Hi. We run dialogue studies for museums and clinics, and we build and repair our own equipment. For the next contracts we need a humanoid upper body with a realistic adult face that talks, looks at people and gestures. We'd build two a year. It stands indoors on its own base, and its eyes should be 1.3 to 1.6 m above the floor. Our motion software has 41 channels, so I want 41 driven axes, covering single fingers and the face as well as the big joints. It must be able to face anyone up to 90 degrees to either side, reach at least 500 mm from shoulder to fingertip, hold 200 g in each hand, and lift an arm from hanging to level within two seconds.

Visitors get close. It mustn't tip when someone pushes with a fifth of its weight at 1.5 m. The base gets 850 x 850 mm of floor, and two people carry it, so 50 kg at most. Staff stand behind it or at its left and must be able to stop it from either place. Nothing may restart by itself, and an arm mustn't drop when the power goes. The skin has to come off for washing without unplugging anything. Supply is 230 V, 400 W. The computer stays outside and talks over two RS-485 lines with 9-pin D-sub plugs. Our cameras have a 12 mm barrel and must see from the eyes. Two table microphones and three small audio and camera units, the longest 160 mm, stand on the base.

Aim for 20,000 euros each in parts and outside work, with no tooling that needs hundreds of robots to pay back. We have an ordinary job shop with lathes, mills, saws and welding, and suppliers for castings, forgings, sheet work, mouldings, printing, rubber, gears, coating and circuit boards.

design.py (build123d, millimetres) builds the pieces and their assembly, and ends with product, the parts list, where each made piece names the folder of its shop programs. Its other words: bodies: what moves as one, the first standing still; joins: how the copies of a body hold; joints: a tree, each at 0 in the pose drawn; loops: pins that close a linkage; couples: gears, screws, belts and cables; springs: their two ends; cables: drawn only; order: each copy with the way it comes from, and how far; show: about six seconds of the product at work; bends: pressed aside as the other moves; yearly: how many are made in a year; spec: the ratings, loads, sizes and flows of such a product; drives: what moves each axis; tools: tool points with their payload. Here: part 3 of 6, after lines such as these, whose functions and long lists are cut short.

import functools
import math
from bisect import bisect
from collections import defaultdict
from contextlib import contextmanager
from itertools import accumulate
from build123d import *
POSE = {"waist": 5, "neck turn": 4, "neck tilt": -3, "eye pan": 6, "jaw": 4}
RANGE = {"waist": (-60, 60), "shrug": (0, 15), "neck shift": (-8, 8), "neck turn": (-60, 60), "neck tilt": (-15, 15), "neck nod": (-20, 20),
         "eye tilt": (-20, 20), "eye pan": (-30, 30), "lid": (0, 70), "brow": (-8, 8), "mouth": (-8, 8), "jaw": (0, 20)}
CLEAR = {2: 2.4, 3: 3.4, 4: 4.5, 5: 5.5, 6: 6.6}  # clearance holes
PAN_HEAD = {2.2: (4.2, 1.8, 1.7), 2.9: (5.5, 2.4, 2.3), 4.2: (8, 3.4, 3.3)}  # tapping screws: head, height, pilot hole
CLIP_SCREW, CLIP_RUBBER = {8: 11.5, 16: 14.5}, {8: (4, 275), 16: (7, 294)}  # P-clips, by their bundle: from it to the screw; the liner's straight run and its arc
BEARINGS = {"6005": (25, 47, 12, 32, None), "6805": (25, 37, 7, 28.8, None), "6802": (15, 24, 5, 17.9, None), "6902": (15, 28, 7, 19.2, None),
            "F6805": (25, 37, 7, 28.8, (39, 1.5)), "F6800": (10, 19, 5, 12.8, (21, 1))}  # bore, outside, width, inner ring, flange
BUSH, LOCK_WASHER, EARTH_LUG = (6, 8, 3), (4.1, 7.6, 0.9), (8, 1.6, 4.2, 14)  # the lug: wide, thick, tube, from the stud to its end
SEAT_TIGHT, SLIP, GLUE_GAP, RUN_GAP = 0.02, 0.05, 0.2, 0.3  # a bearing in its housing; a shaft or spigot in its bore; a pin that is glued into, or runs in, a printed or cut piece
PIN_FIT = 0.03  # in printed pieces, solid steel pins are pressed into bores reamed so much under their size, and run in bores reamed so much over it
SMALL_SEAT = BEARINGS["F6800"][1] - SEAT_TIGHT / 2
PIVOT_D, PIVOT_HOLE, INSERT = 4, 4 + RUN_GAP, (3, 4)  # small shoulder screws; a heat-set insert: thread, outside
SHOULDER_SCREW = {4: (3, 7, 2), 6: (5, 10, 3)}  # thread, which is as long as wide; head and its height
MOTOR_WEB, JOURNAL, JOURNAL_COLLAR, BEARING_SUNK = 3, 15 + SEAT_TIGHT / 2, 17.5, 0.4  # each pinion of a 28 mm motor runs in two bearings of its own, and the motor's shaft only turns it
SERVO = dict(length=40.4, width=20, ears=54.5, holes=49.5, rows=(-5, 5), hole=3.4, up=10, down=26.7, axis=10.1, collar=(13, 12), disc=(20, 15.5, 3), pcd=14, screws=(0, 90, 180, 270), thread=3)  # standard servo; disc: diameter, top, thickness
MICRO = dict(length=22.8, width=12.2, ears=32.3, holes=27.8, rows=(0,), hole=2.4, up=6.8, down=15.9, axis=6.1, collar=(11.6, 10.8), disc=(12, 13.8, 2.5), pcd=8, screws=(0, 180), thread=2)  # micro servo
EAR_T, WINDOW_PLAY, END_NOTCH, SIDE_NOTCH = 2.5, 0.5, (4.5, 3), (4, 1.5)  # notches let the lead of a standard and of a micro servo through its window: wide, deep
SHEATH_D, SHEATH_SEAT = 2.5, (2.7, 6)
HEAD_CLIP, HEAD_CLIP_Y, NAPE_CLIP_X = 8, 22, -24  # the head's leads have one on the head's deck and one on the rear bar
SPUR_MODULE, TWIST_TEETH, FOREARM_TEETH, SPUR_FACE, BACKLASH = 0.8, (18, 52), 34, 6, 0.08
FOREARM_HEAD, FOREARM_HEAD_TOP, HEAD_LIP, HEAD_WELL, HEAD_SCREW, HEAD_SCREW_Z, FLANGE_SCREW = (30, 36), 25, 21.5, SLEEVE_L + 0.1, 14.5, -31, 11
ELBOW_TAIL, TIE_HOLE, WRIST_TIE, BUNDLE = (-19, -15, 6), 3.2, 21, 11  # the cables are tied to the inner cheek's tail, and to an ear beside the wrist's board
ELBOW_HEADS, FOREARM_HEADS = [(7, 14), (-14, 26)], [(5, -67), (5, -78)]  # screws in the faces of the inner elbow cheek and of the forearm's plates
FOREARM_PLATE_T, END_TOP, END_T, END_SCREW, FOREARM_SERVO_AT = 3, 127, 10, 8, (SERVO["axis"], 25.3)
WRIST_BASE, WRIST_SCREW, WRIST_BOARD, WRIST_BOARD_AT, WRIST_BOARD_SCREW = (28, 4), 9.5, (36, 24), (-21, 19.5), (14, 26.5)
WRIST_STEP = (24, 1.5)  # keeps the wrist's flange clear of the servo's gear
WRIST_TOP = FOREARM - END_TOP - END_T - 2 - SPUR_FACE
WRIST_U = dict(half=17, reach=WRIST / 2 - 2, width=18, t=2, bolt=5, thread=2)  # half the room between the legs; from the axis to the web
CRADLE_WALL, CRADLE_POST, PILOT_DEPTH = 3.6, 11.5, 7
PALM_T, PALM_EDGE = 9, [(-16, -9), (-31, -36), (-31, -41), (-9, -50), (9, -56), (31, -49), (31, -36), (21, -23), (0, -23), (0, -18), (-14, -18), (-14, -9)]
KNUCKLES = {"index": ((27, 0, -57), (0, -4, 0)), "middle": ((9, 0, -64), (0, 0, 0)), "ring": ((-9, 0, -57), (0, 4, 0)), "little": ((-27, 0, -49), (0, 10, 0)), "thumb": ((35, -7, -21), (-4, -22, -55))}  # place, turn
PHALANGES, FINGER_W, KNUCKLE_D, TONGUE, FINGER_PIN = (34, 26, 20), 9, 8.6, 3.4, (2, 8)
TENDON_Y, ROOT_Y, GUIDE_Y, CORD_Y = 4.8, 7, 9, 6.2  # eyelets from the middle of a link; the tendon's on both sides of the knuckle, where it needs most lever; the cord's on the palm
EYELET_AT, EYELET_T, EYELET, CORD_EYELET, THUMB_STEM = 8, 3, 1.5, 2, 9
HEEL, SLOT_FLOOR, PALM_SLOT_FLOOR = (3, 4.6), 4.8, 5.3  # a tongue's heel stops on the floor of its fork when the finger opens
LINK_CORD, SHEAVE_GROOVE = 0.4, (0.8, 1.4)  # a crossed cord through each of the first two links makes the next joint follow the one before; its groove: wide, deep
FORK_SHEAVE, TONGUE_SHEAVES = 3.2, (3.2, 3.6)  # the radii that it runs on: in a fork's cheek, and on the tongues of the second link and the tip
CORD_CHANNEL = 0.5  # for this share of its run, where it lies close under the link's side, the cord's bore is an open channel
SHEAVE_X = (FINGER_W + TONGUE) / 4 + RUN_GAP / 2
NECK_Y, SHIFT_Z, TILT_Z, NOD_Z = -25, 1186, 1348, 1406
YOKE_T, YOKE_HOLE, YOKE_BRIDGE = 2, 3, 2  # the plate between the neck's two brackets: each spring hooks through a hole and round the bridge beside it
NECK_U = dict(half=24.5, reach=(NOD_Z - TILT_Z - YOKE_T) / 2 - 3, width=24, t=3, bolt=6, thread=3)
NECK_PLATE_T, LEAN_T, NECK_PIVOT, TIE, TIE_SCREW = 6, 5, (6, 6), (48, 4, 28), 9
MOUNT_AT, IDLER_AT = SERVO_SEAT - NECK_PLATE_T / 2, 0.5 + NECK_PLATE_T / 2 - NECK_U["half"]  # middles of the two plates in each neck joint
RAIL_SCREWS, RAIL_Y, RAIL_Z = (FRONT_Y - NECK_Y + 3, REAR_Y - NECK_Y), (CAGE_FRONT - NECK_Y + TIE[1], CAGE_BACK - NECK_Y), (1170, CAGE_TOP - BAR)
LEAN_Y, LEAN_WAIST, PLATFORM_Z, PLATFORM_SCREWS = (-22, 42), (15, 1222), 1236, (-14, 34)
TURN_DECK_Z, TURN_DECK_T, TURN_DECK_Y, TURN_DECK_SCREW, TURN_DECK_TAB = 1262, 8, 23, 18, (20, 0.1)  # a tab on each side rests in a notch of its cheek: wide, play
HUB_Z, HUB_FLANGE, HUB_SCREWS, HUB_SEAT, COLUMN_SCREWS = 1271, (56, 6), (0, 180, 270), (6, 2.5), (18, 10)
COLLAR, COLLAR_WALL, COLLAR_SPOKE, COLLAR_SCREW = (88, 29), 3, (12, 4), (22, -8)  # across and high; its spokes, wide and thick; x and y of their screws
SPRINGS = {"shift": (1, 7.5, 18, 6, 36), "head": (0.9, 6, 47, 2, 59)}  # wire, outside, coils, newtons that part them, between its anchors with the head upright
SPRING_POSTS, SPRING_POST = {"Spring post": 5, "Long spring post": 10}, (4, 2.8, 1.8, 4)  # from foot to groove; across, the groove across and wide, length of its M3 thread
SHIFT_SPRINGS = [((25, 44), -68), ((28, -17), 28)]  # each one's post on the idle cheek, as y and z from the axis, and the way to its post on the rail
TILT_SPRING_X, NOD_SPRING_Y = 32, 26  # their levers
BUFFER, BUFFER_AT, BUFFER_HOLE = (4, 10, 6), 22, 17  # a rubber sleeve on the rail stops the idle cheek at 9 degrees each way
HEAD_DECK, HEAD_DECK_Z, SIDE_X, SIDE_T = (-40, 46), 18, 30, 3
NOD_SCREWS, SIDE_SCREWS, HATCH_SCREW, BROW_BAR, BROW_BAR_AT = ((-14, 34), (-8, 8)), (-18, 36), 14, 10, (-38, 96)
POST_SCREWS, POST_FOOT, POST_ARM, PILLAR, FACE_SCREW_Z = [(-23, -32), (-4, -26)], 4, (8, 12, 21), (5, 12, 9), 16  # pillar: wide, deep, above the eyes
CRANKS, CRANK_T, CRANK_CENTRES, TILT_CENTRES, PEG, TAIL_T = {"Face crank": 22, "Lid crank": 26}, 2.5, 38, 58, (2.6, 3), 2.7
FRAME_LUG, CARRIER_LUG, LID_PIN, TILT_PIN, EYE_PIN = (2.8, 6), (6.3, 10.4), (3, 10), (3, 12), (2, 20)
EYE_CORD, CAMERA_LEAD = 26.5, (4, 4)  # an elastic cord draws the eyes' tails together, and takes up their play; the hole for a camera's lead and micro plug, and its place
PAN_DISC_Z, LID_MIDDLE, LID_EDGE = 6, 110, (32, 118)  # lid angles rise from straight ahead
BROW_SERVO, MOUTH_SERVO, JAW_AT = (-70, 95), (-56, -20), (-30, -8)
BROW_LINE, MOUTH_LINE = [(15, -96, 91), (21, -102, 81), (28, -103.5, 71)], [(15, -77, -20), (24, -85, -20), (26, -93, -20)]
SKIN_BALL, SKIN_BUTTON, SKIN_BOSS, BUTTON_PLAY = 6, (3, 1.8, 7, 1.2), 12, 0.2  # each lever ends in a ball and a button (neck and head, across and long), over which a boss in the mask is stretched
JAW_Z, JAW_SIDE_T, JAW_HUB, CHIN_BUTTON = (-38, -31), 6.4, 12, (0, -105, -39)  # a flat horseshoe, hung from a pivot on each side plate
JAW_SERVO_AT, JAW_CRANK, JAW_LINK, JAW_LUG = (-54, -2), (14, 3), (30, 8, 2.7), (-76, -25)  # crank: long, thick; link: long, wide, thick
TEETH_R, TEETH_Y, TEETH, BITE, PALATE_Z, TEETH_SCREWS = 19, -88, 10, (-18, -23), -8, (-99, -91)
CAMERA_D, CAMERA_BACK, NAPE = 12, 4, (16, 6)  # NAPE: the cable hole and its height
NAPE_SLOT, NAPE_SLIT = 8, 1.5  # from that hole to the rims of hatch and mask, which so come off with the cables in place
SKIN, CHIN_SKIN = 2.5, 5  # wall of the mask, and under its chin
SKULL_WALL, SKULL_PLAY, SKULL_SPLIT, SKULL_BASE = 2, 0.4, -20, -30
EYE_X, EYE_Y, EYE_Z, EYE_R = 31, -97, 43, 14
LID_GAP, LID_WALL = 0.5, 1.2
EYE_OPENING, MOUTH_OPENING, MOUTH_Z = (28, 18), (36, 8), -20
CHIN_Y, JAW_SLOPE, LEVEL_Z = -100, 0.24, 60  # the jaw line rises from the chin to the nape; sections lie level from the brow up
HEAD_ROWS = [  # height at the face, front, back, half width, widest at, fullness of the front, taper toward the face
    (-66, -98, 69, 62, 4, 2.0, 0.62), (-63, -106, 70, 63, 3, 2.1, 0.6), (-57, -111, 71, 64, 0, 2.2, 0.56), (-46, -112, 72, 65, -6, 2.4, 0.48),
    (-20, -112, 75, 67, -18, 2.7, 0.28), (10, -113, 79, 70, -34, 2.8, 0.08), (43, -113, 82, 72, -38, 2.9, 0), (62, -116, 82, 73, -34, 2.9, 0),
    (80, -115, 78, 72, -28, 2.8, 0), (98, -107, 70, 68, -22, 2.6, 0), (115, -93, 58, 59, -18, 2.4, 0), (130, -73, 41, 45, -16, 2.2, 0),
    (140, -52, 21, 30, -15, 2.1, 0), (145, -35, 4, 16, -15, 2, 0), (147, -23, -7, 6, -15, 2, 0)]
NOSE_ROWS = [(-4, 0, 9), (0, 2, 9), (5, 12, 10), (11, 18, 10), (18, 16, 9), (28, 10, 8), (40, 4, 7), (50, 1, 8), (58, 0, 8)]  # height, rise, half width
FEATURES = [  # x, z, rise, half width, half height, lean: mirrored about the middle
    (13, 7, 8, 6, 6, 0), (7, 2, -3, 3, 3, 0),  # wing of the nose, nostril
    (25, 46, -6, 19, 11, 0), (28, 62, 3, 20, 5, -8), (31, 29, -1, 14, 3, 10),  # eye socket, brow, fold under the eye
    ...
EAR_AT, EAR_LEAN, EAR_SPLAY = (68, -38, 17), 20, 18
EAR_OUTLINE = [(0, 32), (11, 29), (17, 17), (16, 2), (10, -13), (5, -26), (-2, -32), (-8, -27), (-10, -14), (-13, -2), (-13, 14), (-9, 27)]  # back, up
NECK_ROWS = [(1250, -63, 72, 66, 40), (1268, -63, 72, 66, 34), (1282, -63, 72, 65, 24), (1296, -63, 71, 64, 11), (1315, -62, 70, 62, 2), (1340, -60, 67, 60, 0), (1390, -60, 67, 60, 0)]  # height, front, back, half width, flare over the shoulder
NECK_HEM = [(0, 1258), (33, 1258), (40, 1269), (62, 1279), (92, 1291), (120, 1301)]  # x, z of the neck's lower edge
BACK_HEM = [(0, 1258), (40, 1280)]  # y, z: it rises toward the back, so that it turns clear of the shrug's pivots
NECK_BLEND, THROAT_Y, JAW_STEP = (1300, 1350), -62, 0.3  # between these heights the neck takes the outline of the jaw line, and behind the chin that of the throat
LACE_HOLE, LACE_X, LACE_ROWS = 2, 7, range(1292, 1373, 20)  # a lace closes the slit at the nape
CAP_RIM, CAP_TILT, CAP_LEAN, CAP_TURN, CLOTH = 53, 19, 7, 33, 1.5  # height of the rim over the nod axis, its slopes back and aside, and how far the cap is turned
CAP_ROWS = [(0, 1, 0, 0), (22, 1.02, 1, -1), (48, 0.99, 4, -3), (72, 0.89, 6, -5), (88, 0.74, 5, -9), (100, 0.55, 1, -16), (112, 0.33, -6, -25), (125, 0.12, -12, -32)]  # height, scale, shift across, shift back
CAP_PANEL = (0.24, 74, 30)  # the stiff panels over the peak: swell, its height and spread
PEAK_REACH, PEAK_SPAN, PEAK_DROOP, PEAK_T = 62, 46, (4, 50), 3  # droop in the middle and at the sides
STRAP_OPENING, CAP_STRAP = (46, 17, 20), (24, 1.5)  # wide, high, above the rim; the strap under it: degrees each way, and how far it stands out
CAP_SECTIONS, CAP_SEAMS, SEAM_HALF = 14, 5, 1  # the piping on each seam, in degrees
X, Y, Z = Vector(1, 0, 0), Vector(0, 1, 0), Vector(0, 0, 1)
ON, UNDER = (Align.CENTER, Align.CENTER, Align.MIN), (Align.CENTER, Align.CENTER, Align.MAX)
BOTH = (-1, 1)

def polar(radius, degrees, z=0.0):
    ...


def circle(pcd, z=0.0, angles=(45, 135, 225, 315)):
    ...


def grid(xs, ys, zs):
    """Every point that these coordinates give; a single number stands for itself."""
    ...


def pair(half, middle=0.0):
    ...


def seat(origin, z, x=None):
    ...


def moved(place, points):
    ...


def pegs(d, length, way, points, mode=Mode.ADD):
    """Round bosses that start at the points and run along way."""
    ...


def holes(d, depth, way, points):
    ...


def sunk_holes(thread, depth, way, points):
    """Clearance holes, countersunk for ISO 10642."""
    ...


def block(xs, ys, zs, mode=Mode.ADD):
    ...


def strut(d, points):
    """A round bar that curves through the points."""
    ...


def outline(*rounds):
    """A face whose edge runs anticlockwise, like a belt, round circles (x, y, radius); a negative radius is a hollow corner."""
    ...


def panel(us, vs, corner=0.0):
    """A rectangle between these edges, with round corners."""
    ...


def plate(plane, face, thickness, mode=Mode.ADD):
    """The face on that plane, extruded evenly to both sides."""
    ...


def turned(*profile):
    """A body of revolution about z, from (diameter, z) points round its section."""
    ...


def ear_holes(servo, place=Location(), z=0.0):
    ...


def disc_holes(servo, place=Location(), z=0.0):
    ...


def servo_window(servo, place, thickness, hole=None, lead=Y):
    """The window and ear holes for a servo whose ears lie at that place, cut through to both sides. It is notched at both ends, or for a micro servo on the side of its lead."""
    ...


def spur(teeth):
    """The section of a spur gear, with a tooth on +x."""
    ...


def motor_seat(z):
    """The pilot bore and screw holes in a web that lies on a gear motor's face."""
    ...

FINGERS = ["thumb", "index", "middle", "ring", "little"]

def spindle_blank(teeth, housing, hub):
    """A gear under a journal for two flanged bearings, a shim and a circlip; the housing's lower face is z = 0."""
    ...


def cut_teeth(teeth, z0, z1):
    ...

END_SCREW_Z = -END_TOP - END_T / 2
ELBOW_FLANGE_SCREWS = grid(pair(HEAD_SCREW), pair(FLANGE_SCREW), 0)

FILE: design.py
def make_elbow_motor_flange():
    with BuildPart() as flange:
        plate(Plane.XY.offset(MOTOR_WEB / 2), panel(pair(FOREARM_HEAD[1] / 2), pair(FOREARM_HEAD[0] / 2 - 0.5), 1), MOTOR_WEB)
        motor_seat(0)
        holes(CLEAR[3], MOTOR_WEB, Z, ELBOW_FLANGE_SCREWS)
    return flange.part


def make_forearm_plate():
    waist = (HEAD_SCREW_Z + END_SCREW_Z) / 2
    side = [(END_SCREW, END_SCREW_Z, 3.7), (28, waist - 18, -20), (28, waist + 18, -20), (HEAD_SCREW, HEAD_SCREW_Z, 3.7)]
    with BuildPart() as web:
        plate(Plane.YZ, outline(*side, *[(-y, z, r) for y, z, r in side[::-1]]), FOREARM_PLATE_T)
        holes(CLEAR[3], FOREARM_PLATE_T, X, [*grid(-FOREARM_PLATE_T / 2, pair(HEAD_SCREW), HEAD_SCREW_Z), *grid(-FOREARM_PLATE_T / 2, pair(END_SCREW), END_SCREW_Z)])
        holes(3, FOREARM_PLATE_T, X, [(-FOREARM_PLATE_T / 2, y, z) for y, z in FOREARM_HEADS])
    return web.part


def make_forearm_end():
    half, y = FOREARM_HEAD[0] / 2, FOREARM_SERVO_AT[1]
    side = [(half - 1, -14, 1), (half, END_SCREW + 4, 0), (26, y - 10.3, 3), (26, y + 11, 3)]
    with BuildPart() as end:
        plate(Plane.XY, outline(*side, *[(-u, v, r) for u, v, r in side[::-1]]), END_T)
        Hole(SMALL_SEAT / 2)
        servo_window(SERVO, seat((*FOREARM_SERVO_AT, 0), -Z, X), END_T)
        for way in BOTH:
            holes(3, 7, X * -way, grid(way * half, pair(END_SCREW), 0))
    return end.part


def make_forearm_spindle():
    with BuildPart() as spindle:
        spindle_blank(FOREARM_TEETH, END_T, 0)
        cut_teeth(FOREARM_TEETH, -2 - SPUR_FACE, -2)
        holes(3, SPUR_FACE, -Z, grid(pair(WRIST_SCREW), 0, -2))
    return spindle.part


def make_servo_gear():
    with BuildPart() as gear:
        extrude(spur(FOREARM_TEETH), SPUR_FACE - 1, dir=Z)
        Hole(3)
        holes(CLEAR[3], SPUR_FACE, Z, disc_holes(SERVO))
    return gear.part


# ======== Wrist and hand
MICRO_SEAT = WRIST_U["half"] - MICRO["disc"][1]
TILT_SERVO, BEND_SERVO = seat((0, -MICRO_SEAT, 0), -Y, -Z), seat((MICRO_SEAT, 0, 0), X, Z)
CRADLE_BACK = MICRO_SEAT + WRIST_U["half"] - 0.4


def cradle(place, far):
    """Holds a micro servo by its ears, with an insert for the pivot screw opposite its disc."""
    half, short, long = MICRO["width"] / 2, MICRO["axis"] + 0.3, MICRO["axis"] - MICRO["length"] - 0.3
    with Locations(place):
        block((-far, CRADLE_POST), pair(half), (-CRADLE_BACK, 0))
        block((long, short), pair(half), (CRADLE_WALL - CRADLE_BACK, 0), Mode.SUBTRACT)
    holes(PAN_HEAD[2.2][2], PILOT_DEPTH, -Plane(place).z_dir, ear_holes(MICRO, place))
    holes(INSERT[1], CRADLE_WALL, Plane(place).z_dir, moved(place, [(0, 0, -CRADLE_BACK)]))


def make_wrist_frame():
    """The tilt axis is the y axis."""
    (d, t), face, (x, z) = WRIST_BASE, WRIST_BOARD_AT[0], WRIST_BOARD_SCREW
    with BuildPart() as frame:
        cradle(TILT_SERVO, WRIST_TOP - t)
        pegs(d, t - WRIST_STEP[1], Z, [(0, 0, WRIST_TOP - t)])
        pegs(*WRIST_STEP, -Z, [(0, 0, WRIST_TOP)])
        block(pair(4), (face, 0), pair(3, z))
        plate(Plane.XZ.offset(-face - PILOT_DEPTH / 2), outline((-WRIST_TIE, z, 3.2), (WRIST_TIE, z, 3.2)), PILOT_DEPTH)
        holes(TIE_HOLE, PILOT_DEPTH, Y, grid(pair(WRIST_TIE), face, z))
        holes(BEARINGS["F6800"][0] + 0.2, t, -Z, [(0, 0, WRIST_TOP)])  # for the spindle's pilot, right through the flange
        holes(CLEAR[3], t, -Z, grid(pair(WRIST_SCREW), 0, WRIST_TOP))
        holes(PAN_HEAD[2.2][2], PILOT_DEPTH, Y, grid(pair(x), face, z))
    return frame.part


def u_bracket(u, servo, pin_hole):
    """The axis is the x axis, the web lies below it, and the servo's disc is at +x."""
    half, reach, width, t = u["half"], u["reach"], u["width"], u["t"]
    plate(Plane.XZ, panel(pair(half + t), (-reach - t, 2 * width), 2 * t), width)
    plate(Plane.XZ, panel(pair(half), (-reach, 3 * width), t), width, Mode.SUBTRACT)
    plate(Plane.YZ, outline((0, 0, width / 2), (0, -2 * reach, width / 2)), 4 * half, Mode.INTERSECT)
    holes(CLEAR[servo["thread"]], t, X, disc_holes(servo, seat((half, 0, 0), X, Z)))
    holes(pin_hole, t, -X, [(-half, 0, 0)])
    holes(CLEAR[u["thread"]], t, -Z, grid(pair(u["bolt"]), pair(u["bolt"]), -reach))


def make_wrist_bracket():
    with BuildPart() as bracket:
        u_bracket(WRIST_U, MICRO, PIVOT_HOLE)
    return bracket.part


def knuckle(place, stem):
    """A fork for the next link, whose pin lies along x; its stem runs up z."""
    with Locations(place):
        block(pair(FINGER_W / 2 - 0.5), pair(3), (0, stem))
        Cylinder(KNUCKLE_D / 2, FINGER_W, rotation=(0, 90, 0))


def sheave(place, radius):
    """A groove round the x axis for a link cord. Where it dives under the stem, the cord's knot stops at its mouth."""
    (wide, deep), floor = SHEAVE_GROOVE, radius - LINK_CORD / 2
    plate(Plane(place * Plane.YZ.location), Face(Wire.make_circle(floor + deep), [Wire.make_circle(floor)]), wide, Mode.SUBTRACT)


def knuckle_slot(place, floor, cord_side=1):
    with Locations(place):
        block(pair(TONGUE / 2 + RUN_GAP), pair(6), pair(floor), Mode.SUBTRACT)
        Cylinder((FINGER_PIN[0] - PIN_FIT) / 2, FINGER_W, rotation=(0, 90, 0), mode=Mode.SUBTRACT)
    sheave(place * Pos(cord_side * SHEAVE_X, 0), FORK_SHEAVE)


def on_sheave(x, radius, degrees):
    """A point of a link cord, so far round its joint from the finger's back toward the tip."""
    return X * x + (Y * radius).rotate(Axis.X, -degrees)


def cord_slant(link):
    """Degrees between link 0 or 1 and its cord, which crosses from the back of the fork above to the palm's side of the tongue below."""
    return math.degrees(math.asin((FORK_SHEAVE + TONGUE_SHEAVES[link]) / PHALANGES[link]))


def cord_run(link, cord_side=1):
    """Where that cord leaves the one and meets the other."""
    return on_sheave(cord_side * SHEAVE_X, FORK_SHEAVE, cord_slant(link)), on_sheave(0, TONGUE_SHEAVES[link], 180 + cord_slant(link)) - Z * PHALANGES[link]


def knuckle_place(finger):
    at, turn = KNUCKLES[finger]
    return Pos(at) * Rot(*turn)


def palm_guide(finger, side):
    """Where a tendon's sheath (side -1) or the elastic cord (side 1) ends on the palm."""
    return knuckle_place(finger) * Pos(0, CORD_Y if side > 0 else -GUIDE_Y, EYELET_AT + 2.5)


def make_palm(cord_side):
    with BuildPart() as palm:
        plate(Plane.XZ, outline(*[(x, z, 0) for x, z in PALM_EDGE]), PALM_T)
        cradle(BEND_SERVO, 26)
        for finger in FINGERS:
            knuckle(knuckle_place(finger), THUMB_STEM if finger == "thumb" else 14)
        root = moved(knuckle_place("thumb"), [(0, 0, THUMB_STEM)])[0]
        strut(7, [root, (18, 0, -29)])
        with Locations(root):
            Sphere(4.5)
        for finger in FINGERS:
            knuckle_slot(knuckle_place(finger), PALM_SLOT_FLOOR, cord_side)
            with Locations(palm_guide(finger, 1)):
                block(pair(2.8), (-CORD_Y, 2.6), pair(2.5))
                Cylinder(CORD_EYELET / 2, 6, mode=Mode.SUBTRACT)
            with Locations(palm_guide(finger, -1)):  # the sheath is glued into its socket
                block(pair(2.8), (-2.6, GUIDE_Y), (-2.5, SHEATH_SEAT[1]))
                Cylinder(EYELET / 2, 6, mode=Mode.SUBTRACT)
                Cylinder(SHEATH_SEAT[0] / 2, SHEATH_SEAT[1], align=ON, mode=Mode.SUBTRACT)
        holes(4.4, 40, X, ear_holes(MICRO, BEND_SERVO, EAR_T)[:1])  # lets the driver past the thumb
    return palm.part


CORD_SIDE = {"left": 1, "right": -1}  # both hands have the same links, whose cords lie toward the left thumb and away from the right one


def make_palm_left():
    return make_palm(CORD_SIDE["left"])


def make_palm_right():
    return mirror(make_palm(CORD_SIDE["right"]), Plane.YZ)


def eyelets(link):
    """The top of each eyelet of link 0, 1 or 2, and how far from the middle the tendon passes it, if it comes so far."""
    levers = [(ROOT_Y, TENDON_Y), (TENDON_Y, 0), (0,)][link]
    return list(zip((-EYELET_AT, EYELET_AT + EYELET_T - PHALANGES[link]), levers))


def phalanx(link):
    """A finger link that hangs from its tongue; the palm's side is -y. The tendon is knotted behind the second link's eyelet, and the elastic cord behind the tip's."""
    length, start, eye = PHALANGES[link], KNUCKLE_D / 2 + 0.7, (0, 0, KNUCKLE_D / 2 - RUN_GAP)
    if link == 2:
        turned((0, -length), (4, 0.6 - length), (7, 2.5 - length), (8, 5.5 - length), (7, -start - 3), (8, -start), (0, -start))
    else:
        turned((0, start - length), (8, start - length), (6.4, start + 4 - length), (6.4, -start - 4), (8, -start), (0, -start))
        knuckle(Pos(0, 0, -length), start + 1)
        knuckle_slot(Pos(0, 0, -length), SLOT_FLOOR)
    plate(Plane.YZ, outline((-3.3, -start - 1, 0), (3.3, -start - 1, 0), eye, (*HEEL, 0), eye), TONGUE)
    for top, lever in eyelets(link):
        plate(Plane.XY.offset(top - EYELET_T / 2), outline((0, -lever, 2), (0, TENDON_Y, 2)), EYELET_T)
        holes(CORD_EYELET, EYELET_T, -Z, [(0, TENDON_Y, top)])
        if lever:
            holes(EYELET, EYELET_T, -Z, [(0, -lever, top)])
    holes(FINGER_PIN[0] + PIN_FIT, TONGUE, X, [(-TONGUE / 2, 0, 0)])
    if link > 0:
        sheave(Location(), TONGUE_SHEAVES[link - 1])
    if link < 2:
        upper, lower = cord_run(link)
        way, run, mouth = (lower - upper).normalized(), (lower - upper).length, KNUCKLE_D / 2 - 1
        holes(EYELET, run - KNUCKLE_D / 2 - 1, way, [upper + way * mouth])
        with Locations(seat(upper, way, X - way * way.X)):
            block((0, FINGER_W / 2), pair(EYELET / 2), (mouth, CORD_CHANNEL * run), Mode.SUBTRACT)


def make_first_phalanx():
    with BuildPart() as link:
        phalanx(0)
    return link.part

def make_second_phalanx():
    with BuildPart() as link:
        phalanx(1)
    return link.part


def make_fingertip():
    with BuildPart() as link:
        phalanx(2)
    return link.part


# ======== Skin, skull and cap
def between(rows, at):
    """The row at that place, on curves that pass through the given rows and never overshoot them."""
    k = min(max(bisect([r[0] for r in rows], at) - 1, 0), len(rows) - 2)

    def rate(i):
        return [(v - u) / (rows[i + 1][0] - rows[i][0]) for u, v in zip(rows[i], rows[i + 1])]

    def slope(i):
        if i in (0, len(rows) - 1):
            return rate(min(i, len(rows) - 2))
        return [2 * p * q / (p + q) if p * q > 0 else 0 for p, q in zip(rate(i - 1), rate(i))]

    h = rows[k + 1][0] - rows[k][0]
    t = min(max((at - rows[k][0]) / h, 0), 1)
    return [(1 + 2 * t) * (1 - t) ** 2 * a + t * (1 - t) ** 2 * h * p + t * t * (3 - 2 * t) * b + t * t * (t - 1) * h * q for a, b, p, q in zip(rows[k], rows[k + 1], slope(k), slope(k + 1))]


def head_point(level, angle):
    """A point of the smooth head; the angle runs from the middle of the face to its left."""
    _, front, back, half, widest, full, taper = between(HEAD_ROWS, level)
    s, c = math.sin(angle), math.cos(angle)
    n = full if c > 0 else 2.1
    r = (abs(s) ** n + abs(c) ** n) ** (-1 / n)
    y = widest - r * c * (widest - front if c > 0 else back - widest)
    rise = JAW_SLOPE * max(LEVEL_Z - level, 0) ** 2 / (LEVEL_Z - HEAD_ROWS[0][0]) ** 2
    return Vector(half * r * s * (1 - taper * max(r * c, 0) ** 2), y, level + rise * (y - CHIN_Y))


def under_skin(level, angle, depth):
    """That point, so deep under the surface."""
    along = head_point(level, angle + 0.01) - head_point(level, angle - 0.01)
    up = head_point(min(level + 0.3, HEAD_ROWS[-1][0]), angle) - head_point(max(level - 0.3, HEAD_ROWS[0][0]), angle)
    return head_point(level, angle) - along.cross(up).normalized() * depth


def features(p, depth):
    """How far nose, lips, brows and eyelids stand forward of the smooth head."""
    if p.Y > -60:
        return 0
    _, rise, half = between(NOSE_ROWS, p.Z)
    out = rise * math.exp(-(p.X / half) ** 2)
    for x, z, rise, wide, high, lean in FEATURES:
        s, c = math.sin(math.radians(lean)), math.cos(math.radians(lean))
        for across in (p.X - x, -p.X - x):
            out += rise * math.exp(-((across * c + (p.Z - z) * s) / wide) ** 2 - (((p.Z - z) * c - across * s) / high) ** 2)
    out *= min((-60 - p.Y) / 25, 1)
    lid = EYE_R + LID_GAP + LID_WALL + 0.6 + SKIN - depth
    bulge = p.Y - EYE_Y + lid - ((abs(p.X) - EYE_X) ** 2 + (p.Z - EYE_Z) ** 2) / (1.75 * lid)
    return (out + bulge + math.hypot(out - bulge, 1.5)) / 2 if bulge > -40 else out


def ring(points, angles=None):
    """A closed smooth section through the points, which lie evenly round it or at those angles."""
    return Wire([Edge.make_spline(points, periodic=True, parameters=[*(a - angles[0] for a in angles), math.tau] if angles else list(range(len(points) + 1)))])


def flattened(points, plane):
    return [p - plane.z_dir * (p - plane.origin).dot(plane.z_dir) for p in points]


def jaw_plane(above=0.0):
    return Plane((0, CHIN_Y, HEAD_ROWS[0][0] + above), (1, 0, 0), (0, -JAW_SLOPE, 1))


def even_levels(start, step):
    """Heights from there to the crown, at even steps over the surface: a loft through uneven sections bulges."""
    fine = [start + (HEAD_ROWS[-1][0] - start) * k / 900 for k in range(901)]
    run = [0]
    for a, b in zip(fine, fine[1:]):
        run.append(run[-1] + sum((head_point(a, t) - head_point(b, t)).length for t in (0, 1, 2, 3)) / 4)
    count = round(run[-1] / step)
    spots = [(min(bisect(run, s := run[-1] * k / count), 900) - 1, s) for k in range(count + 1)]
    return [fine[i] + (fine[i + 1] - fine[i]) * (s - run[i]) / (run[i + 1] - run[i]) for i, s in spots]


@functools.cache
def head_form(depth, sculpted):
    """The head as a solid, so deep under its skin: with its features, or smooth for the skull."""
    step, count, crowd = (3, 72, 0.62) if sculpted else (10, 36, 0.2)
    levels = even_levels(HEAD_ROWS[0][0] + 1.6 * depth if sculpted else SKULL_BASE, step)
    angles = [u - crowd * math.sin(u) for u in (math.pi * (2 * k / count - 1) for k in range(count))]
    rows = [[under_skin(z, a, depth) for a in angles] for z in levels]
    if sculpted:
        rows = [[p - Vector(0, features(p, depth), 0) for p in row] for row in rows]
    if sculpted and depth:  # the room runs on through the underside
        rows = [[p - Vector(0, 0, step * k) for p in rows[0]] for k in (3, 2, 1)] + rows
    rows[0] = flattened(rows[0], jaw_plane(-1.6 * depth) if sculpted else Plane(Pos(0, CHIN_Y, levels[0]) * Rot(7, 0, 0)))
    rows[-1] = flattened(rows[-1], Plane.XY.offset(levels[-1] - depth))
    return Solid.make_loft([ring(row, angles) for row in rows])


def ear_form():
    """The left ear: a shell on a narrow root, with its rim, inner ridge and bowl."""
    seat = Pos(EAR_AT) * Rot(0, 0, -EAR_SPLAY) * Rot(-EAR_LEAN, 0, 0)

    def layers(*steps):
        return Solid.make_loft([ring([(seat * Pos(out, back * size + shift, up * tall + lift)).position for back, up in EAR_OUTLINE]) for out, size, tall, shift, lift in steps])

    shell = layers((-9, 0.7, 0.8, -3, 0), (-2, 0.8, 0.88, -2, 0), (3, 0.98, 0.99, 0, 0), (6, 1, 1, 0, 0), (8, 0.92, 0.96, 0, 0))
    groove = layers((4.5, 0.62, 0.66, 0, 5), (6.5, 0.74, 0.74, 0, 4), (9, 0.8, 0.78, 0, 4))
    ridge = layers((3, 0.54, 0.56, -1, 3), (5.5, 0.5, 0.53, -1, 3), (7, 0.42, 0.48, -1, 3))
    bowl = layers((2.5, 0.2, 0.2, -4, -2), (5, 0.36, 0.3, -3, -1), (10, 0.46, 0.36, -3, 0))
    return shell - groove + ridge - bowl


def almond(wide, high):
    """An opening between two arcs, with round corners."""
    with BuildSketch() as opening:
        with BuildLine():
            ThreePointArc((-wide / 2 - 1, 0), (0, high / 2), (wide / 2 + 1, 0))
            ThreePointArc((-wide / 2 - 1, 0), (0, -high / 2), (wide / 2 + 1, 0))
        make_face()
        fillet(opening.vertices(), high / 6)
    return opening.sketch


def neck_point(z, angle, depth):
    """A point of the neck, with its two long muscles and the throat, so high over the floor and so deep under the skin."""
    _, front, back, half, flare = between(NECK_ROWS, z)
    slope = (between(NECK_ROWS, z + 1)[4] - between(NECK_ROWS, z - 1)[4]) / 2
    muscle, strength, shoulder = 22 + (z - NECK_ROWS[0][0]) * 0.4, math.exp(-((z - 1290) / 50) ** 2), math.exp(-((abs(angle) - 102) / 32) ** 2)
    swell = flare * shoulder + strength * sum(rise * math.exp(-((abs(angle) - at) / wide) ** 2) for at, rise, wide in ((muscle, 3, 12), (muscle + 22, -3, 11), (0, 1, 14)))
    swell -= depth * math.hypot(1, slope * shoulder)
    s, c = math.sin(math.radians(angle)), math.cos(math.radians(angle))
    own, jaw_line = Vector((half + swell) * s, -((back - front) / 2 - (front + back) / 2 * c + swell) * c), head_point(HEAD_ROWS[0][0], math.radians(angle))
    _, _, _, across, widest, _, _ = HEAD_ROWS[0]
    above = Vector(across * s, widest + (THROAT_Y - widest) * c) if c > 0 else Vector(jaw_line.X, jaw_line.Y)
    above -= above.normalized() * (JAW_STEP + depth)
    t = min(max((z - NECK_BLEND[0]) / (NECK_BLEND[1] - NECK_BLEND[0]), 0), 1)
    return own + (above - own) * (t * t * (3 - 2 * t)) + Z * (z - NOD_Z)


def neck_form(depth, above_jaw):
    """The neck as a solid, up to the slanted plane of the jaw line."""
    rows = [ring([neck_point(z, angle, depth) for angle in range(-180, 180, 9)]) for z in range(NECK_ROWS[0][0], NECK_ROWS[-1][0] + 1, 10)]
    return split(Solid.make_loft(rows), jaw_plane(above_jaw), Keep.BOTTOM)


def hem_trim():
    """What lies below the neck's hem."""
    hem, floor, (y, z) = [*((-x, z) for x, z in NECK_HEM[:0:-1]), *NECK_HEM[1:]], NECK_ROWS[0][0] - 10, BACK_HEM[1]
    views = [Plane.XZ * Polygon((hem[0][0], floor), (hem[-1][0], floor), *hem[::-1], align=None), Plane.YZ * Polygon((0, floor), (3 * y, floor), (3 * y, z), *BACK_HEM[::-1], align=None)]
    return [Pos(0, 0, -NOD_Z) * extrude(view, 120, both=True) for view in views]


@functools.cache
def mask_outside():
    ear = ear_form()
    return head_form(0, True).fuse(ear, mirror(ear, Plane.YZ), neck_form(0, 0) - hem_trim())


def lace_holes(depth):
    """In pairs, from the hem up."""
    return [[neck_point(z, 180, depth) + X * x for x in pair(LACE_X)] for z in LACE_ROWS]


def mask_openings():
    """Eyes, mouth, and the cables' hole at the nape with its slit and lace holes, as plugs along y."""
    eyes = [extrude(Plane.XZ.offset(-EYE_Y) * Pos(side * EYE_X, EYE_Z) * almond(*EYE_OPENING), 40) for side in (-1, 1)]
    nape = Circle(NAPE[0] / 2) + Rectangle(NAPE_SLIT, NOD_Z - NECK_ROWS[0][0], align=(Align.CENTER, Align.MAX))
    laces = [Solid.make_cylinder(LACE_HOLE / 2, 5 * SKIN, Plane(p, z_dir=Y)) for row in lace_holes(3 * SKIN) for p in row]
    return [*eyes, *laces, extrude(Plane.XZ.offset(-EYE_Y) * Pos(0, MOUTH_Z) * almond(*MOUTH_OPENING), 40), extrude(Plane.XZ * Pos(0, NAPE[1]) * nape, -100)]


def skin_button(end, play=0.0):
    """Stands forward from the end of a lever; with play it is the pocket for it."""
    neck, length, head, t = SKIN_BUTTON
    face = SKIN_BALL / 2 + length - play
    return Solid.make_cylinder(neck / 2 + play, face, Plane(end, z_dir=-Y)) + Solid.make_cylinder(head / 2 + play, t + 2 * play, Plane(Vector(end) - Y * face, z_dir=-Y))


JAW_POSED = Pos(0, *JAW_AT) * Rot(POSE["jaw"], 0, 0) * Pos(0, *JAW_AT).inverse()  # the mask is moulded with the mouth so far open


def skin_bosses():
    """Inside the mask at the brows, the corners of the mouth and the chin, each with a pocket for its button."""
    def boss(end):
        return Solid.make_cylinder(SKIN_BOSS / 2, 20, Plane(Vector(end) - Y * SKIN_BALL / 2, z_dir=-Y)) - skin_button(end, BUTTON_PLAY)

    return [*(boss((side * x, y, z)) for x, y, z in (BROW_LINE[-1], MOUTH_LINE[-1]) for side in BOTH), JAW_POSED * boss(CHIN_BUTTON)]


@functools.cache
def mask_room():
    """The room inside head and neck, less the bosses."""
    return split(head_form(SKIN, True), jaw_plane(CHIN_SKIN)) - skin_bosses() + neck_form(SKIN, CHIN_SKIN)


def make_mask():
    """Face, scalp and neck are one skin."""
    outside, room, openings = mask_outside(), mask_room(), mask_openings()
    with BuildPart() as mask:
        add(outside)
        add(room, mode=Mode.SUBTRACT)
        add(openings, mode=Mode.SUBTRACT)
    return mask.part


CAP_PLANE, CAP_MIDDLE = Plane(Pos(0, 0, CAP_RIM) * Rot(-CAP_TILT, -CAP_LEAN, 0)), Vector(0, HEAD_ROWS[-1][4], 0)


@functools.cache
def cap_rim(degrees, out):
    """Where the cap's rim lies on the head, in the cap's own plane."""
    low, high = 0, 130
    for _ in range(20):
        p = CAP_PLANE.to_local_coords(head_point((low + high) / 2, math.radians(degrees)))
        low, high = (low, (low + high) / 2) if p.Z > 0 else ((low + high) / 2, high)
    p = Vector(p.X, p.Y, 0)
    return p + (p - CAP_MIDDLE).normalized() * out


def cap_point(degrees, k, depth=0.0):
    """A point on the k-th section of the crown, so deep under its outside."""
    share, turned_by = k / CAP_SECTIONS, degrees - CAP_TURN
    high, size, across, back = between(CAP_ROWS, CAP_ROWS[-1][0] * share)
    stiff = CAP_PANEL[0] * math.exp(-((high - CAP_PANEL[1]) / CAP_PANEL[2]) ** 2) * max(-math.cos(math.radians(turned_by - 20)), 0) ** 2
    swell = math.sin(math.pi * share) * (0.025 * abs(math.sin(math.radians(CAP_SEAMS / 2 * turned_by))) ** 0.5 + 0.012 * math.sin(math.radians(5 * degrees + 40 * k)))
    return CAP_MIDDLE + (cap_rim(degrees, CLOTH - depth) - CAP_MIDDLE) * size * (1 + stiff + swell) + Vector(across, back, high - depth * share ** 0.5 - 0.2 * (depth > 0))


def cap_section(k):
    """Round the outside of the crown: its panels, and the piping between them."""
    edges, pitch = [], 360 // CAP_SEAMS
    for seam in range(CAP_TURN, CAP_TURN + 360, pitch):
        a, b = (cap_point(angle, k) for angle in pair(SEAM_HALF, seam))
        edges.append(Edge.make_spline([a, (a + b) / 2 + (b - a).cross(Z) * 0.4, b]))
        edges.append(Edge.make_spline([cap_point(seam + step, k) for step in (SEAM_HALF, *range(6, pitch, 6), pitch - SEAM_HALF)], parameters=[SEAM_HALF, *range(6, pitch, 6), pitch - SEAM_HALF]))
    return Wire(edges)


def make_cap_crown():
    sections, (wide, high, above), (span, rise) = range(CAP_SECTIONS + 1), STRAP_OPENING, CAP_STRAP
    front = cap_rim(CAP_TURN - 6, 0)
    strap = [Wire.make_polygon([cap_point(a, k) + polar(out, a - 90) for k, out in ((0.2, rise), (2, rise), (2, -CLOTH / 2), (0.2, -CLOTH / 2))]) for a in range(CAP_TURN - 6 - span, CAP_TURN - 5 + span, 6)]
    with BuildPart() as crown:
        add(Solid.make_loft([cap_section(k) for k in sections]))
        add(Solid.make_loft(strap))
        add(Solid.make_loft([ring([cap_point(a, k, CLOTH) for a in range(CAP_TURN, CAP_TURN + 360, 6)]) for k in sections]), mode=Mode.SUBTRACT)
        with BuildSketch(Plane(front + Vector(0, 0, above + high / 2), (math.cos(math.radians(CAP_TURN - 6)), math.sin(math.radians(CAP_TURN - 6)), 0), front - CAP_MIDDLE)):
            RectangleRounded(wide, high, high / 2 - 1)  # the opening over the strap
        extrude(amount=25, both=True, mode=Mode.SUBTRACT)
    return crown.part


def make_cap_peak():
    ahead, sections = Vector(-math.sin(math.radians(CAP_TURN)), math.cos(math.radians(CAP_TURN)), 0), []
    for k in range(-10, 11):
        root = cap_rim(180 + CAP_TURN + PEAK_SPAN * k / 10, 0.3 + CLOTH) + Vector(0, 0, 1)
        way = (ahead * 0.5 + (root - CAP_MIDDLE).normalized() * 0.5).normalized()
        reach = 3 + PEAK_REACH * (1 - abs(k / 10) ** 4) ** 0.7
        droop = math.radians(PEAK_DROOP[0] + (PEAK_DROOP[1] - PEAK_DROOP[0]) * (k / 10) ** 2)
        tip = root + way * reach * math.cos(droop) - Vector(0, 0, reach * math.sin(droop))
        sections.append(Wire.make_polygon([root, tip, tip + (way * math.sin(droop) + Vector(0, 0, math.cos(droop))) * PEAK_T, root + Vector(0, 0, PEAK_T / math.cos(droop))]))
    with BuildPart() as peak:
        add(Solid.make_loft(sections))
    return peak.part


# ======== Neck: plates are drawn at their height over the floor, about their own middle plane
def make_mount_rail():
    with BuildPart() as rail:
        neck_rail()
        servo_window(SERVO, seat((0, 0, SHIFT_Z), X, -Y), NECK_PLATE_T)
    return rail.part


def shift_posts(x, on_rail=False):
    ends = [Vector(at) + polar(SPRINGS["shift"][-1] * on_rail, way) for at, way in SHIFT_SPRINGS]
    return [Vector(x, end.X, SHIFT_Z + end.Y) for end in ends]


def make_idler_rail():
    with BuildPart() as rail:
        neck_rail()
        holes(SHOULDER_SCREW[NECK_PIVOT[0]][0], NECK_PLATE_T, X, [(-NECK_PLATE_T / 2, 0, SHIFT_Z)])
        holes(3, NECK_PLATE_T, X, [(-NECK_PLATE_T / 2, BUFFER_AT, SHIFT_Z), *shift_posts(-NECK_PLATE_T / 2, on_rail=True)])
    return rail.part


def neck_rail():
    plate(Plane.YZ, panel(RAIL_Y, RAIL_Z), NECK_PLATE_T)
    holes(3, 9, -Z, grid(0, RAIL_SCREWS, RAIL_Z[1]))
    holes(3, 9, Y, [(0, RAIL_Y[0], RAIL_Z[0] + TIE_SCREW)])


def make_tie_plate():
    """Its top lies on z = 0."""
    with BuildPart() as tie:
        plate(Plane.XZ, panel(pair(TIE[0] / 2), (-TIE[2], 0), 1), TIE[1])
        holes(CLEAR[3], TIE[1], Y, grid(pair((MOUNT_AT - IDLER_AT) / 2), -TIE[1] / 2, RAIL_Z[0] + TIE_SCREW - RAIL_Z[1]))
    return tie.part


def lean_screws(x):
    return grid(x, PLATFORM_SCREWS, PLATFORM_Z - NECK_PLATE_T / 2), grid(x, pair(TURN_DECK_SCREW), TURN_DECK_Z - TURN_DECK_T / 2)


def lean_cheek(*tail):
    (front, back), (half, waist) = LEAN_Y, LEAN_WAIST
    plate(Plane.YZ, outline((0, SHIFT_Z, 14), *tail, (half + 5, waist - 3, -5), (back - 3, waist + 7, 3), (back - 3, PLATFORM_Z + 2, 3), (TURN_DECK_Y - 2, TURN_DECK_Z - 2, 2),
                            (2 - TURN_DECK_Y, TURN_DECK_Z - 2, 2), (front + 2, waist + 6, 2), (-half - 5, waist - 3, -5)), LEAN_T)
    block(pair(LEAN_T), pair(sum(TURN_DECK_TAB) / 2), (TURN_DECK_Z - TURN_DECK_T, TURN_DECK_Z), Mode.SUBTRACT)
    for row in lean_screws(-LEAN_T / 2):
        holes(CLEAR[3], LEAN_T, X, row)


def make_driven_lean_cheek():
    with BuildPart() as side:
        lean_cheek()
        holes(CLEAR[3], LEAN_T, X, disc_holes(SERVO, seat((-LEAN_T / 2, 0, SHIFT_Z), X, Y)))
    return side.part


def make_idle_lean_cheek():
    """Its tail takes the lower spring, and goes round the buffer."""
    (y, z), _ = SHIFT_SPRINGS[1]
    with BuildPart() as side:
        lean_cheek((y, SHIFT_Z + z, 5), (BUFFER_AT, SHIFT_Z, BUFFER_HOLE / 2 + 4), (LEAN_WAIST[0] + 5, SHIFT_Z + 19, -5))
        holes(BUSH[1], LEAN_T, X, [(-LEAN_T / 2, 0, SHIFT_Z)])
        holes(BUFFER_HOLE, LEAN_T, X, [(-LEAN_T / 2, BUFFER_AT, SHIFT_Z)])
        holes(3, LEAN_T, X, shift_posts(-LEAN_T / 2))
    return side.part


def make_neck_platform():
    half = NECK_U["half"]
    with BuildPart() as platform:
        plate(Plane.XY, panel(pair(half), LEAN_Y), NECK_PLATE_T)
        servo_window(SERVO, seat((0, 0, 0), Z, -Y), NECK_PLATE_T)
        for side in BOTH:
            holes(3, 10, X * -side, grid(side * half, PLATFORM_SCREWS, 0))
    return platform.part


def make_turn_deck():
    half = NECK_U["half"]
    with BuildPart() as deck:
        Box(2 * half, 2 * TURN_DECK_Y, TURN_DECK_T)
        Box(2 * (half + LEAN_T), TURN_DECK_TAB[0], TURN_DECK_T)
        Hole((BEARINGS["F6805"][1] - SEAT_TIGHT) / 2)
        for side in BOTH:
            holes(3, 10, X * -side, grid(side * half, pair(TURN_DECK_SCREW), 0))
    return deck.part


HUB_L = HUB_Z - PLATFORM_Z - SERVO["disc"][1]


def column_screws(z):
    return [*grid(pair(COLUMN_SCREWS[0]), MOUNT_AT, z), *grid(pair(COLUMN_SCREWS[1]), IDLER_AT, z)]


def collar_screws(z):
    return grid(pair(COLLAR_SCREW[0]), COLLAR_SCREW[1], z)


def make_neck_hub():
    """Its top lies on z = 0."""
    (flange, t), (journal, _, _, inner, (_, lip)) = HUB_FLANGE, BEARINGS["F6805"]
    stop = TURN_DECK_Z + lip - HUB_Z
    with BuildPart() as hub:
        turned((0, -HUB_L), (journal - 1, -HUB_L), (journal, 0.5 - HUB_L), (journal, stop), (inner - 0.3, stop), (inner - 0.3, -t), (flange, -t), (flange, 0), (0, 0))
        holes(CLEAR[3], HUB_L, -Z, circle(SERVO["pcd"], 0, HUB_SCREWS))
        holes(*HUB_SEAT, -Z, circle(SERVO["pcd"], 0, HUB_SCREWS))
        sunk_holes(3, t, Z, column_screws(-t))
        holes(3, t, -Z, collar_screws(0))
    return hub.part


YOKE_Z, HEAD_SPRING_L = (TILT_Z + NOD_Z) / 2, SPRINGS["head"][-1]
TILT_SPRING_Y, NOD_SPRING_X = MOUNT_AT - NECK_PLATE_T / 2 - SPRING_POSTS["Spring post"], -SIDE_X - SIDE_T - SPRING_POSTS["Spring post"]
TILT_POSTS_Z, NOD_POST_Z = YOKE_Z - HEAD_SPRING_L, YOKE_Z + HEAD_SPRING_L - NOD_Z


def make_mount_column():
    """With a wing for each tilt spring."""
    foot, top = COLUMN_SCREWS[0] + 4, TILT_Z + 19
    side = [(foot, HUB_Z, 0), (foot + 8, TILT_POSTS_Z - 24, -8), (TILT_SPRING_X, TILT_POSTS_Z, 4), (foot + 2, TILT_POSTS_Z + 14, -6), (11, TILT_Z + 10, 4), (5, top - 4, 4)]
    with BuildPart() as column:
        plate(Plane.XZ, outline(*side, *[(-x, z, r) for x, z, r in side[::-1]]), NECK_PLATE_T)
        servo_window(SERVO, seat((0, 0, TILT_Z), Y, Z), NECK_PLATE_T)
        holes(3, 9, Z, grid(pair(COLUMN_SCREWS[0]), 0, HUB_Z))
        holes(3, NECK_PLATE_T, Y, grid(pair(TILT_SPRING_X), -NECK_PLATE_T / 2, TILT_POSTS_Z))
    return column.part


def make_idler_column():
    foot = COLUMN_SCREWS[1] + 4
    with BuildPart() as column:
        plate(Plane.XZ, outline((-foot, HUB_Z, 0), (foot, HUB_Z, 0), (0, TILT_Z, 9)), NECK_PLATE_T)
        holes(SHOULDER_SCREW[NECK_PIVOT[0]][0], NECK_PLATE_T, Y, [(0, -NECK_PLATE_T / 2, TILT_Z)])
        holes(3, 9, Z, grid(pair(COLUMN_SCREWS[1]), 0, HUB_Z))
    return column.part


def make_neck_bracket():
    with BuildPart() as bracket:
        u_bracket(NECK_U, SERVO, BUSH[1])
    return bracket.part


def make_spring_yoke():
    """An arm to each side for the tilt springs, and one to the back for the nod's."""
    half, inward, end = NECK_U["width"] / 2, (YOKE_BRIDGE + YOKE_HOLE) / 2, YOKE_HOLE / 2 + YOKE_BRIDGE
    aside, behind = TILT_SPRING_X - inward, (NOD_SPRING_X, NOD_SPRING_Y - inward)
    with BuildPart() as yoke:
        plate(Plane.XY, outline((-aside, TILT_SPRING_Y, end), (-half, 2 - half, 2), (half, 2 - half, 2), (aside, TILT_SPRING_Y, end), (half, half - 2, 2), (*behind, end), (-aside, 6, -2)), YOKE_T)
        holes(YOKE_HOLE, YOKE_T, Z, [*grid(pair(aside), TILT_SPRING_Y, -YOKE_T / 2), (*behind, -YOKE_T / 2)])
        holes(CLEAR[NECK_U["thread"]], YOKE_T, Z, grid(pair(NECK_U["bolt"]), pair(NECK_U["bolt"]), -YOKE_T / 2))
    return yoke.part


def make_collar():
    """Turns with the head, and keeps the hanging skin of the neck off the springs and the bearing."""
    (d, high), (wide, t), (x, y) = COLLAR, COLLAR_SPOKE, COLLAR_SCREW
    with BuildPart() as collar:
        turned((d - 2 * COLLAR_WALL, 0), (d, 0), (d, high), (d - 2 * COLLAR_WALL, high))
        fillet(collar.edges().group_by(Axis.Z)[-1], 0.4 * COLLAR_WALL)
        with BuildSketch():
            with Locations((-d / 2, y), (d / 2, y)):
                SlotCenterToCenter(d - 2 * x, wide)
            Circle(d / 2 - 1, mode=Mode.INTERSECT)
        extrude(amount=t)
        holes(CLEAR[3], t, Z, collar_screws(0))
    return collar.part


# ======== Head
DECK_MIDDLE, DECK_TOP = HEAD_DECK_Z + NECK_PLATE_T / 2, HEAD_DECK_Z + NECK_PLATE_T


def nod_screws(z):
    return [*grid(MOUNT_AT, NOD_SCREWS[0], z), *grid(IDLER_AT, NOD_SCREWS[1], z)]


def make_nod_mount():
    """It reaches forward to hold the jaw's servo."""
    y, z = JAW_SERVO_AT
    with BuildPart() as mount:
        plate(Plane.YZ, outline((y - 10, z - 9, 3), (-14, -9, 5), (36, -9, 5), (41, HEAD_DECK_Z, 0), (-19, HEAD_DECK_Z, 0), (-24, z + 17, -5), (y - 10, z + 9, 3)), NECK_PLATE_T)
        servo_window(MICRO, seat((0, y, z), -X, -Y), NECK_PLATE_T, lead=FACE_LEADS["jaw"])
        servo_window(SERVO, seat((0, 0, 0), X, -Y), NECK_PLATE_T)
        holes(3, 8, -Z, grid(0, NOD_SCREWS[0], HEAD_DECK_Z))
    return mount.part


def make_nod_idler():
    with BuildPart() as idler:
        plate(Plane.YZ, outline((0, 0, 9), (13, HEAD_DECK_Z, 0), (-13, HEAD_DECK_Z, 0)), NECK_PLATE_T)
        holes(SHOULDER_SCREW[NECK_PIVOT[0]][0], NECK_PLATE_T, X, [(-NECK_PLATE_T / 2, 0, 0)])
        holes(3, 8, -Z, grid(0, NOD_SCREWS[1], HEAD_DECK_Z))
    return idler.part


def make_head_deck():
    with BuildPart() as deck:
        block(pair(SIDE_X), HEAD_DECK, (HEAD_DECK_Z, DECK_TOP))
        holes(CLEAR[3], NECK_PLATE_T, Z, nod_screws(HEAD_DECK_Z))
        holes(3, NECK_PLATE_T, Z, [(x, y, HEAD_DECK_Z) for x, y in POST_SCREWS])
        holes(5, NECK_PLATE_T, Z, [(-CLIP_SCREW[HEAD_CLIP], HEAD_CLIP_Y, HEAD_DECK_Z)])
        holes(3, 10, -Y, grid(pair(HATCH_SCREW), HEAD_DECK[1], DECK_MIDDLE))
        for side in BOTH:
            holes(3, 8, X * -side, grid(side * SIDE_X, SIDE_SCREWS, DECK_MIDDLE))
    return deck.part


def ahead(reach, degrees):
    """(y, z) of a point that lies so far from the eyes' axis, so many degrees above straight ahead."""
    return EYE_Y - reach * math.cos(math.radians(degrees)), EYE_Z + reach * math.sin(math.radians(degrees))


LID_SERVO, FACE_DISC_X = ahead(CRANK_CENTRES, LID_MIDDLE), SIDE_X - MICRO["disc"][1]
FACE_LEADS = {"lid": Y, "brow": -Y, "mouth": -Y, "jaw": -Y}  # the side of each servo that its lead leaves


def face_servos(x):
    """Where the servos of the left side plate seat their ears."""
    return {"lid": seat((x, *LID_SERVO), -X, -Y), "brow": seat((x, *BROW_SERVO), -X, -Y), "mouth": seat((x, *MOUTH_SERVO), -X, Y)}


def side_screws(x):
    return [*grid(x, SIDE_SCREWS, DECK_MIDDLE), Vector(x, *BROW_BAR_AT)]


def side_plate(*horn):
    plate(Plane.YZ, outline((-76, -26, 3), (-42, -26, 3), (-24, -18, 3), (-17, 12, -4), (40, 19, 3), (40, 24, 3), *horn, (-24, 33, -6), (-33, 101, 3), (-79, 101, 3), (-93, 84, 3), (-93, 73, 3),
                            (-50, 65, -5), (-50, -4, -5), (-76, -13, 3)), SIDE_T)
    for name, place in face_servos(0).items():
        servo_window(MICRO, place, SIDE_T, lead=FACE_LEADS[name])
    holes(CLEAR[3], SIDE_T, X, side_screws(-SIDE_T / 2))
    holes(3, SIDE_T, X, [(-SIDE_T / 2, *JAW_AT)])


def make_side_plate_left():
    with BuildPart() as side:
        side_plate()
    return side.part


def make_side_plate_right():
    """With a horn for the nod's spring."""
    with BuildPart() as side:
        side_plate((NOD_SPRING_Y, NOD_POST_Z, 4))
        holes(3, SIDE_T, X, [(-SIDE_T / 2, NOD_SPRING_Y, NOD_POST_Z)])
    return side.part


def make_brow_bar():
    with BuildPart() as bar:
        Box(2 * SIDE_X, BROW_BAR, BROW_BAR)
        holes(CLEAR[3], BROW_BAR, Y, [(0, -BROW_BAR / 2, 0)])
        for side in BOTH:
            holes(3, 10, X * -side, [(side * SIDE_X, 0, 0)])
    return bar.part


EYE_TILT_SERVO = seat((-MICRO["disc"][1], EYE_Y + TILT_CENTRES, EYE_Z), X, -Z)
POST_FRONT, PILLAR_TOP = EYE_Y - PILLAR[1] / 2, EYE_Z + PILLAR[2]
CARRIER_SCREWS = pair(PILLAR[1] / 4, EYE_Y)


def make_eye_post():
    """Reaches from the deck to the pivot of the eyes; it holds their tilt servo and the upper teeth."""
    (wide, low, high), wall, y = POST_ARM, EYE_TILT_SERVO.position.X, EYE_TILT_SERVO.position.Y
    with BuildPart() as post:
        block((-SIDE_X + 3, wide / 2), (y - 8, y + 18), (DECK_TOP, DECK_TOP + POST_FOOT))
        block((wall - 5, wall), (y - 8, y + 10), (DECK_TOP, EYE_Z + 23))
        block(pair(wide / 2), (y - 8, HEAD_DECK[0] - 0.3), (low, DECK_TOP))
        block(pair(wide / 2), (POST_FRONT, y - 8), (low, high))
        block(pair(PILLAR[0] / 2), pair(PILLAR[1] / 2, EYE_Y), (high, PILLAR_TOP))
        block(pair(PILLAR[0] / 2), (POST_FRONT, TEETH_Y + 1), (PALATE_Z, low))
        servo_window(MICRO, EYE_TILT_SERVO, 5, PAN_HEAD[2.2][2])
        holes(CLEAR[3], POST_FOOT, Z, [(x, y, DECK_TOP) for x, y in POST_SCREWS])
        holes(TILT_PIN[0] - PIN_FIT, PILLAR[0], X, [(-PILLAR[0] / 2, EYE_Y, EYE_Z)])
        holes(PAN_HEAD[2.2][2], PILOT_DEPTH - 1, -Z, grid(0, CARRIER_SCREWS, PILLAR_TOP))
        holes(PAN_HEAD[2.2][2], PILOT_DEPTH, Z, grid(0, TEETH_SCREWS, PALATE_Z))
        holes(PAN_HEAD[2.9][2], 10, Y, [(0, POST_FRONT, FACE_SCREW_Z)])
    return post.part


def peg_reach(crank, centres, degrees):
    """How far the crank's peg lies from the pivot of a slotted tail that stands so far off the line of centres."""
    return centres * math.cos(math.radians(degrees)) - math.sqrt(CRANKS[crank] ** 2 - (centres * math.sin(math.radians(degrees))) ** 2)


def slotted_tail(plane, start, centres, swing, crank="Face crank"):
    """A tail along the plane's x, with the slot that a crank needs to swing it so far each way."""
    near, far, slot = peg_reach(crank, centres, 0) - 0.3, peg_reach(crank, centres, swing) + 0.3, PEG[0] / 2 + 0.2
    plate(plane, outline((start, 0, slot + 1.5), (far, 0, slot + 1.5)), TAIL_T)
    plate(plane, outline((near, 0, slot), (far, 0, slot)), TAIL_T, Mode.SUBTRACT)


TAIL_AT = TAIL_T / 2 + 0.3  # from the face of a crank to the middle of its tail
PAN_SERVO, PAN_DECK_T = seat((EYE_X, CRANK_CENTRES, PAN_DISC_Z - MICRO["disc"][1]), Z, X), 5


def make_eye_frame():
    """Tilts about the x axis with both eyes and their servos."""
    top, under, back = PAN_SERVO.position.Z, -EYE_R - 0.3, CRANK_CENTRES + 10
    with BuildPart() as frame:
        block((0, EYE_X + 12), (CRANK_CENTRES - 8.5, back), (top - PAN_DECK_T, top))
        block((0, POST_ARM[0] / 2 + 2), (CRANK_CENTRES - 12, back), (top - PAN_DECK_T, top), Mode.SUBTRACT)
        block((0, EYE_X + 4), (17, CRANK_CENTRES - 12), (top - PAN_DECK_T, top))
        block((POST_ARM[0] / 2 + 2, EYE_X + 4), (17, CRANK_CENTRES - 8.5), (top - PAN_DECK_T, top))
        plate(Plane.YZ.offset(sum(FRAME_LUG) / 2), outline((0, 0, 4.5), (17, top - 2, 2), (22, top - 2, 2)), FRAME_LUG[1] - FRAME_LUG[0])
        plate(Plane.YZ.offset(EYE_X), outline((-1.5, under - 2, 2), (12, under - 2, 2), (22, top - 2, 2), (18, top - 2, 2), (8, under + 3, -3)), 7)
        servo_window(MICRO, PAN_SERVO, PAN_DECK_T, PAN_HEAD[2.2][2])
        holes(TILT_PIN[0] + PIN_FIT, FRAME_LUG[1], X, [(0, 0, 0)])
        holes(EYE_PIN[0] - PIN_FIT, 5, -Z, [(EYE_X, 0, under)])
        mirror(about=Plane.YZ)
        plate(Plane.YZ.offset(-TAIL_AT), outline((19, top - 2, 2), (24, top - 2, 2), (29, 0, 3), (22, 0, 3)), TAIL_T)
        slotted_tail(Plane.YZ.offset(-TAIL_AT), 24, TILT_CENTRES, RANGE["eye tilt"][1])
        holes(CORD_EYELET, TAIL_T, -X, [(TAIL_T / 2 - TAIL_AT, EYE_CORD, 0)])
    return frame.part


def make_crank(radius):
    """Lies on z = 0, with its peg downward."""
    with BuildPart() as crank:
        plate(Plane.XY.offset(CRANK_T / 2), outline((0, 0, MICRO["disc"][0] / 2 + 0.5), (radius, 0, 2.5)), CRANK_T)
        pegs(PEG[0], PEG[1], -Z, [(radius, 0, 0)])
        holes(CLEAR[2], CRANK_T, Z, disc_holes(MICRO))
    return crank.part


def make_eyeball():
    tail, (lead, aside) = Plane((0, 0, PAN_DISC_Z - TAIL_AT), x_dir=Y, z_dir=Z), CAMERA_LEAD
    with BuildPart() as eye:
        Sphere(EYE_R)
        plate(tail, outline((EYE_R, 0, 2.5), (EYE_CORD, 0, 2.5)), TAIL_T)
        slotted_tail(tail, 8, CRANK_CENTRES, RANGE["eye pan"][1])
        holes(EYELET, PAN_DISC_Z, Z, [(0, EYE_CORD, 0)])
        holes(CAMERA_D + GLUE_GAP, EYE_R, -Y, [(0, -CAMERA_BACK, 0)])
        holes(EYE_PIN[0] + PIN_FIT, EYE_R + 3, -Z, [(0, 0, 3)])
        holes(lead, 2 * EYE_R, Y, [(aside, -CAMERA_BACK, 0)])
    return eye.part


LID_TAIL = LID_MIDDLE + RANGE["lid"][1] / 2

def make_eyelid_left():
    """Drawn open, about the x axis. It lies between the carrier and its crank, which keep it on its pin."""
    inner, (front, back), hub = EYE_R + LID_GAP, LID_EDGE, CARRIER_LUG[1] + 0.3
    with BuildPart() as lid:
        with Locations((EYE_X, 0, 0)):
            Sphere(inner + LID_WALL)
        sector = [(0, 0, 0), *((-30 * math.cos(math.radians(a)), 30 * math.sin(math.radians(a)), 0) for a in (back, front))]
        plate(Plane.YZ.offset(EYE_X), outline(*sector), 2 * inner + 3, Mode.INTERSECT)
        pegs(7, EYE_X - hub - inner + 1.5, X, [(hub, 0, 0)])
        slotted_tail(Plane((FACE_DISC_X - CRANK_T - TAIL_AT, 0, 0), x_dir=(0, -math.cos(math.radians(LID_TAIL)), math.sin(math.radians(LID_TAIL))), z_dir=X), 2, CRANK_CENTRES, RANGE["lid"][1] / 2, "Lid crank")
        with Locations((EYE_X, 0, 0)):
            Sphere(inner, mode=Mode.SUBTRACT)
        holes(LID_PIN[0] + PIN_FIT, LID_PIN[1], X, [(hub, 0, 0)])
    return lid.part


def make_eyelid_right():
    return mirror(make_eyelid_left(), Plane.YZ)
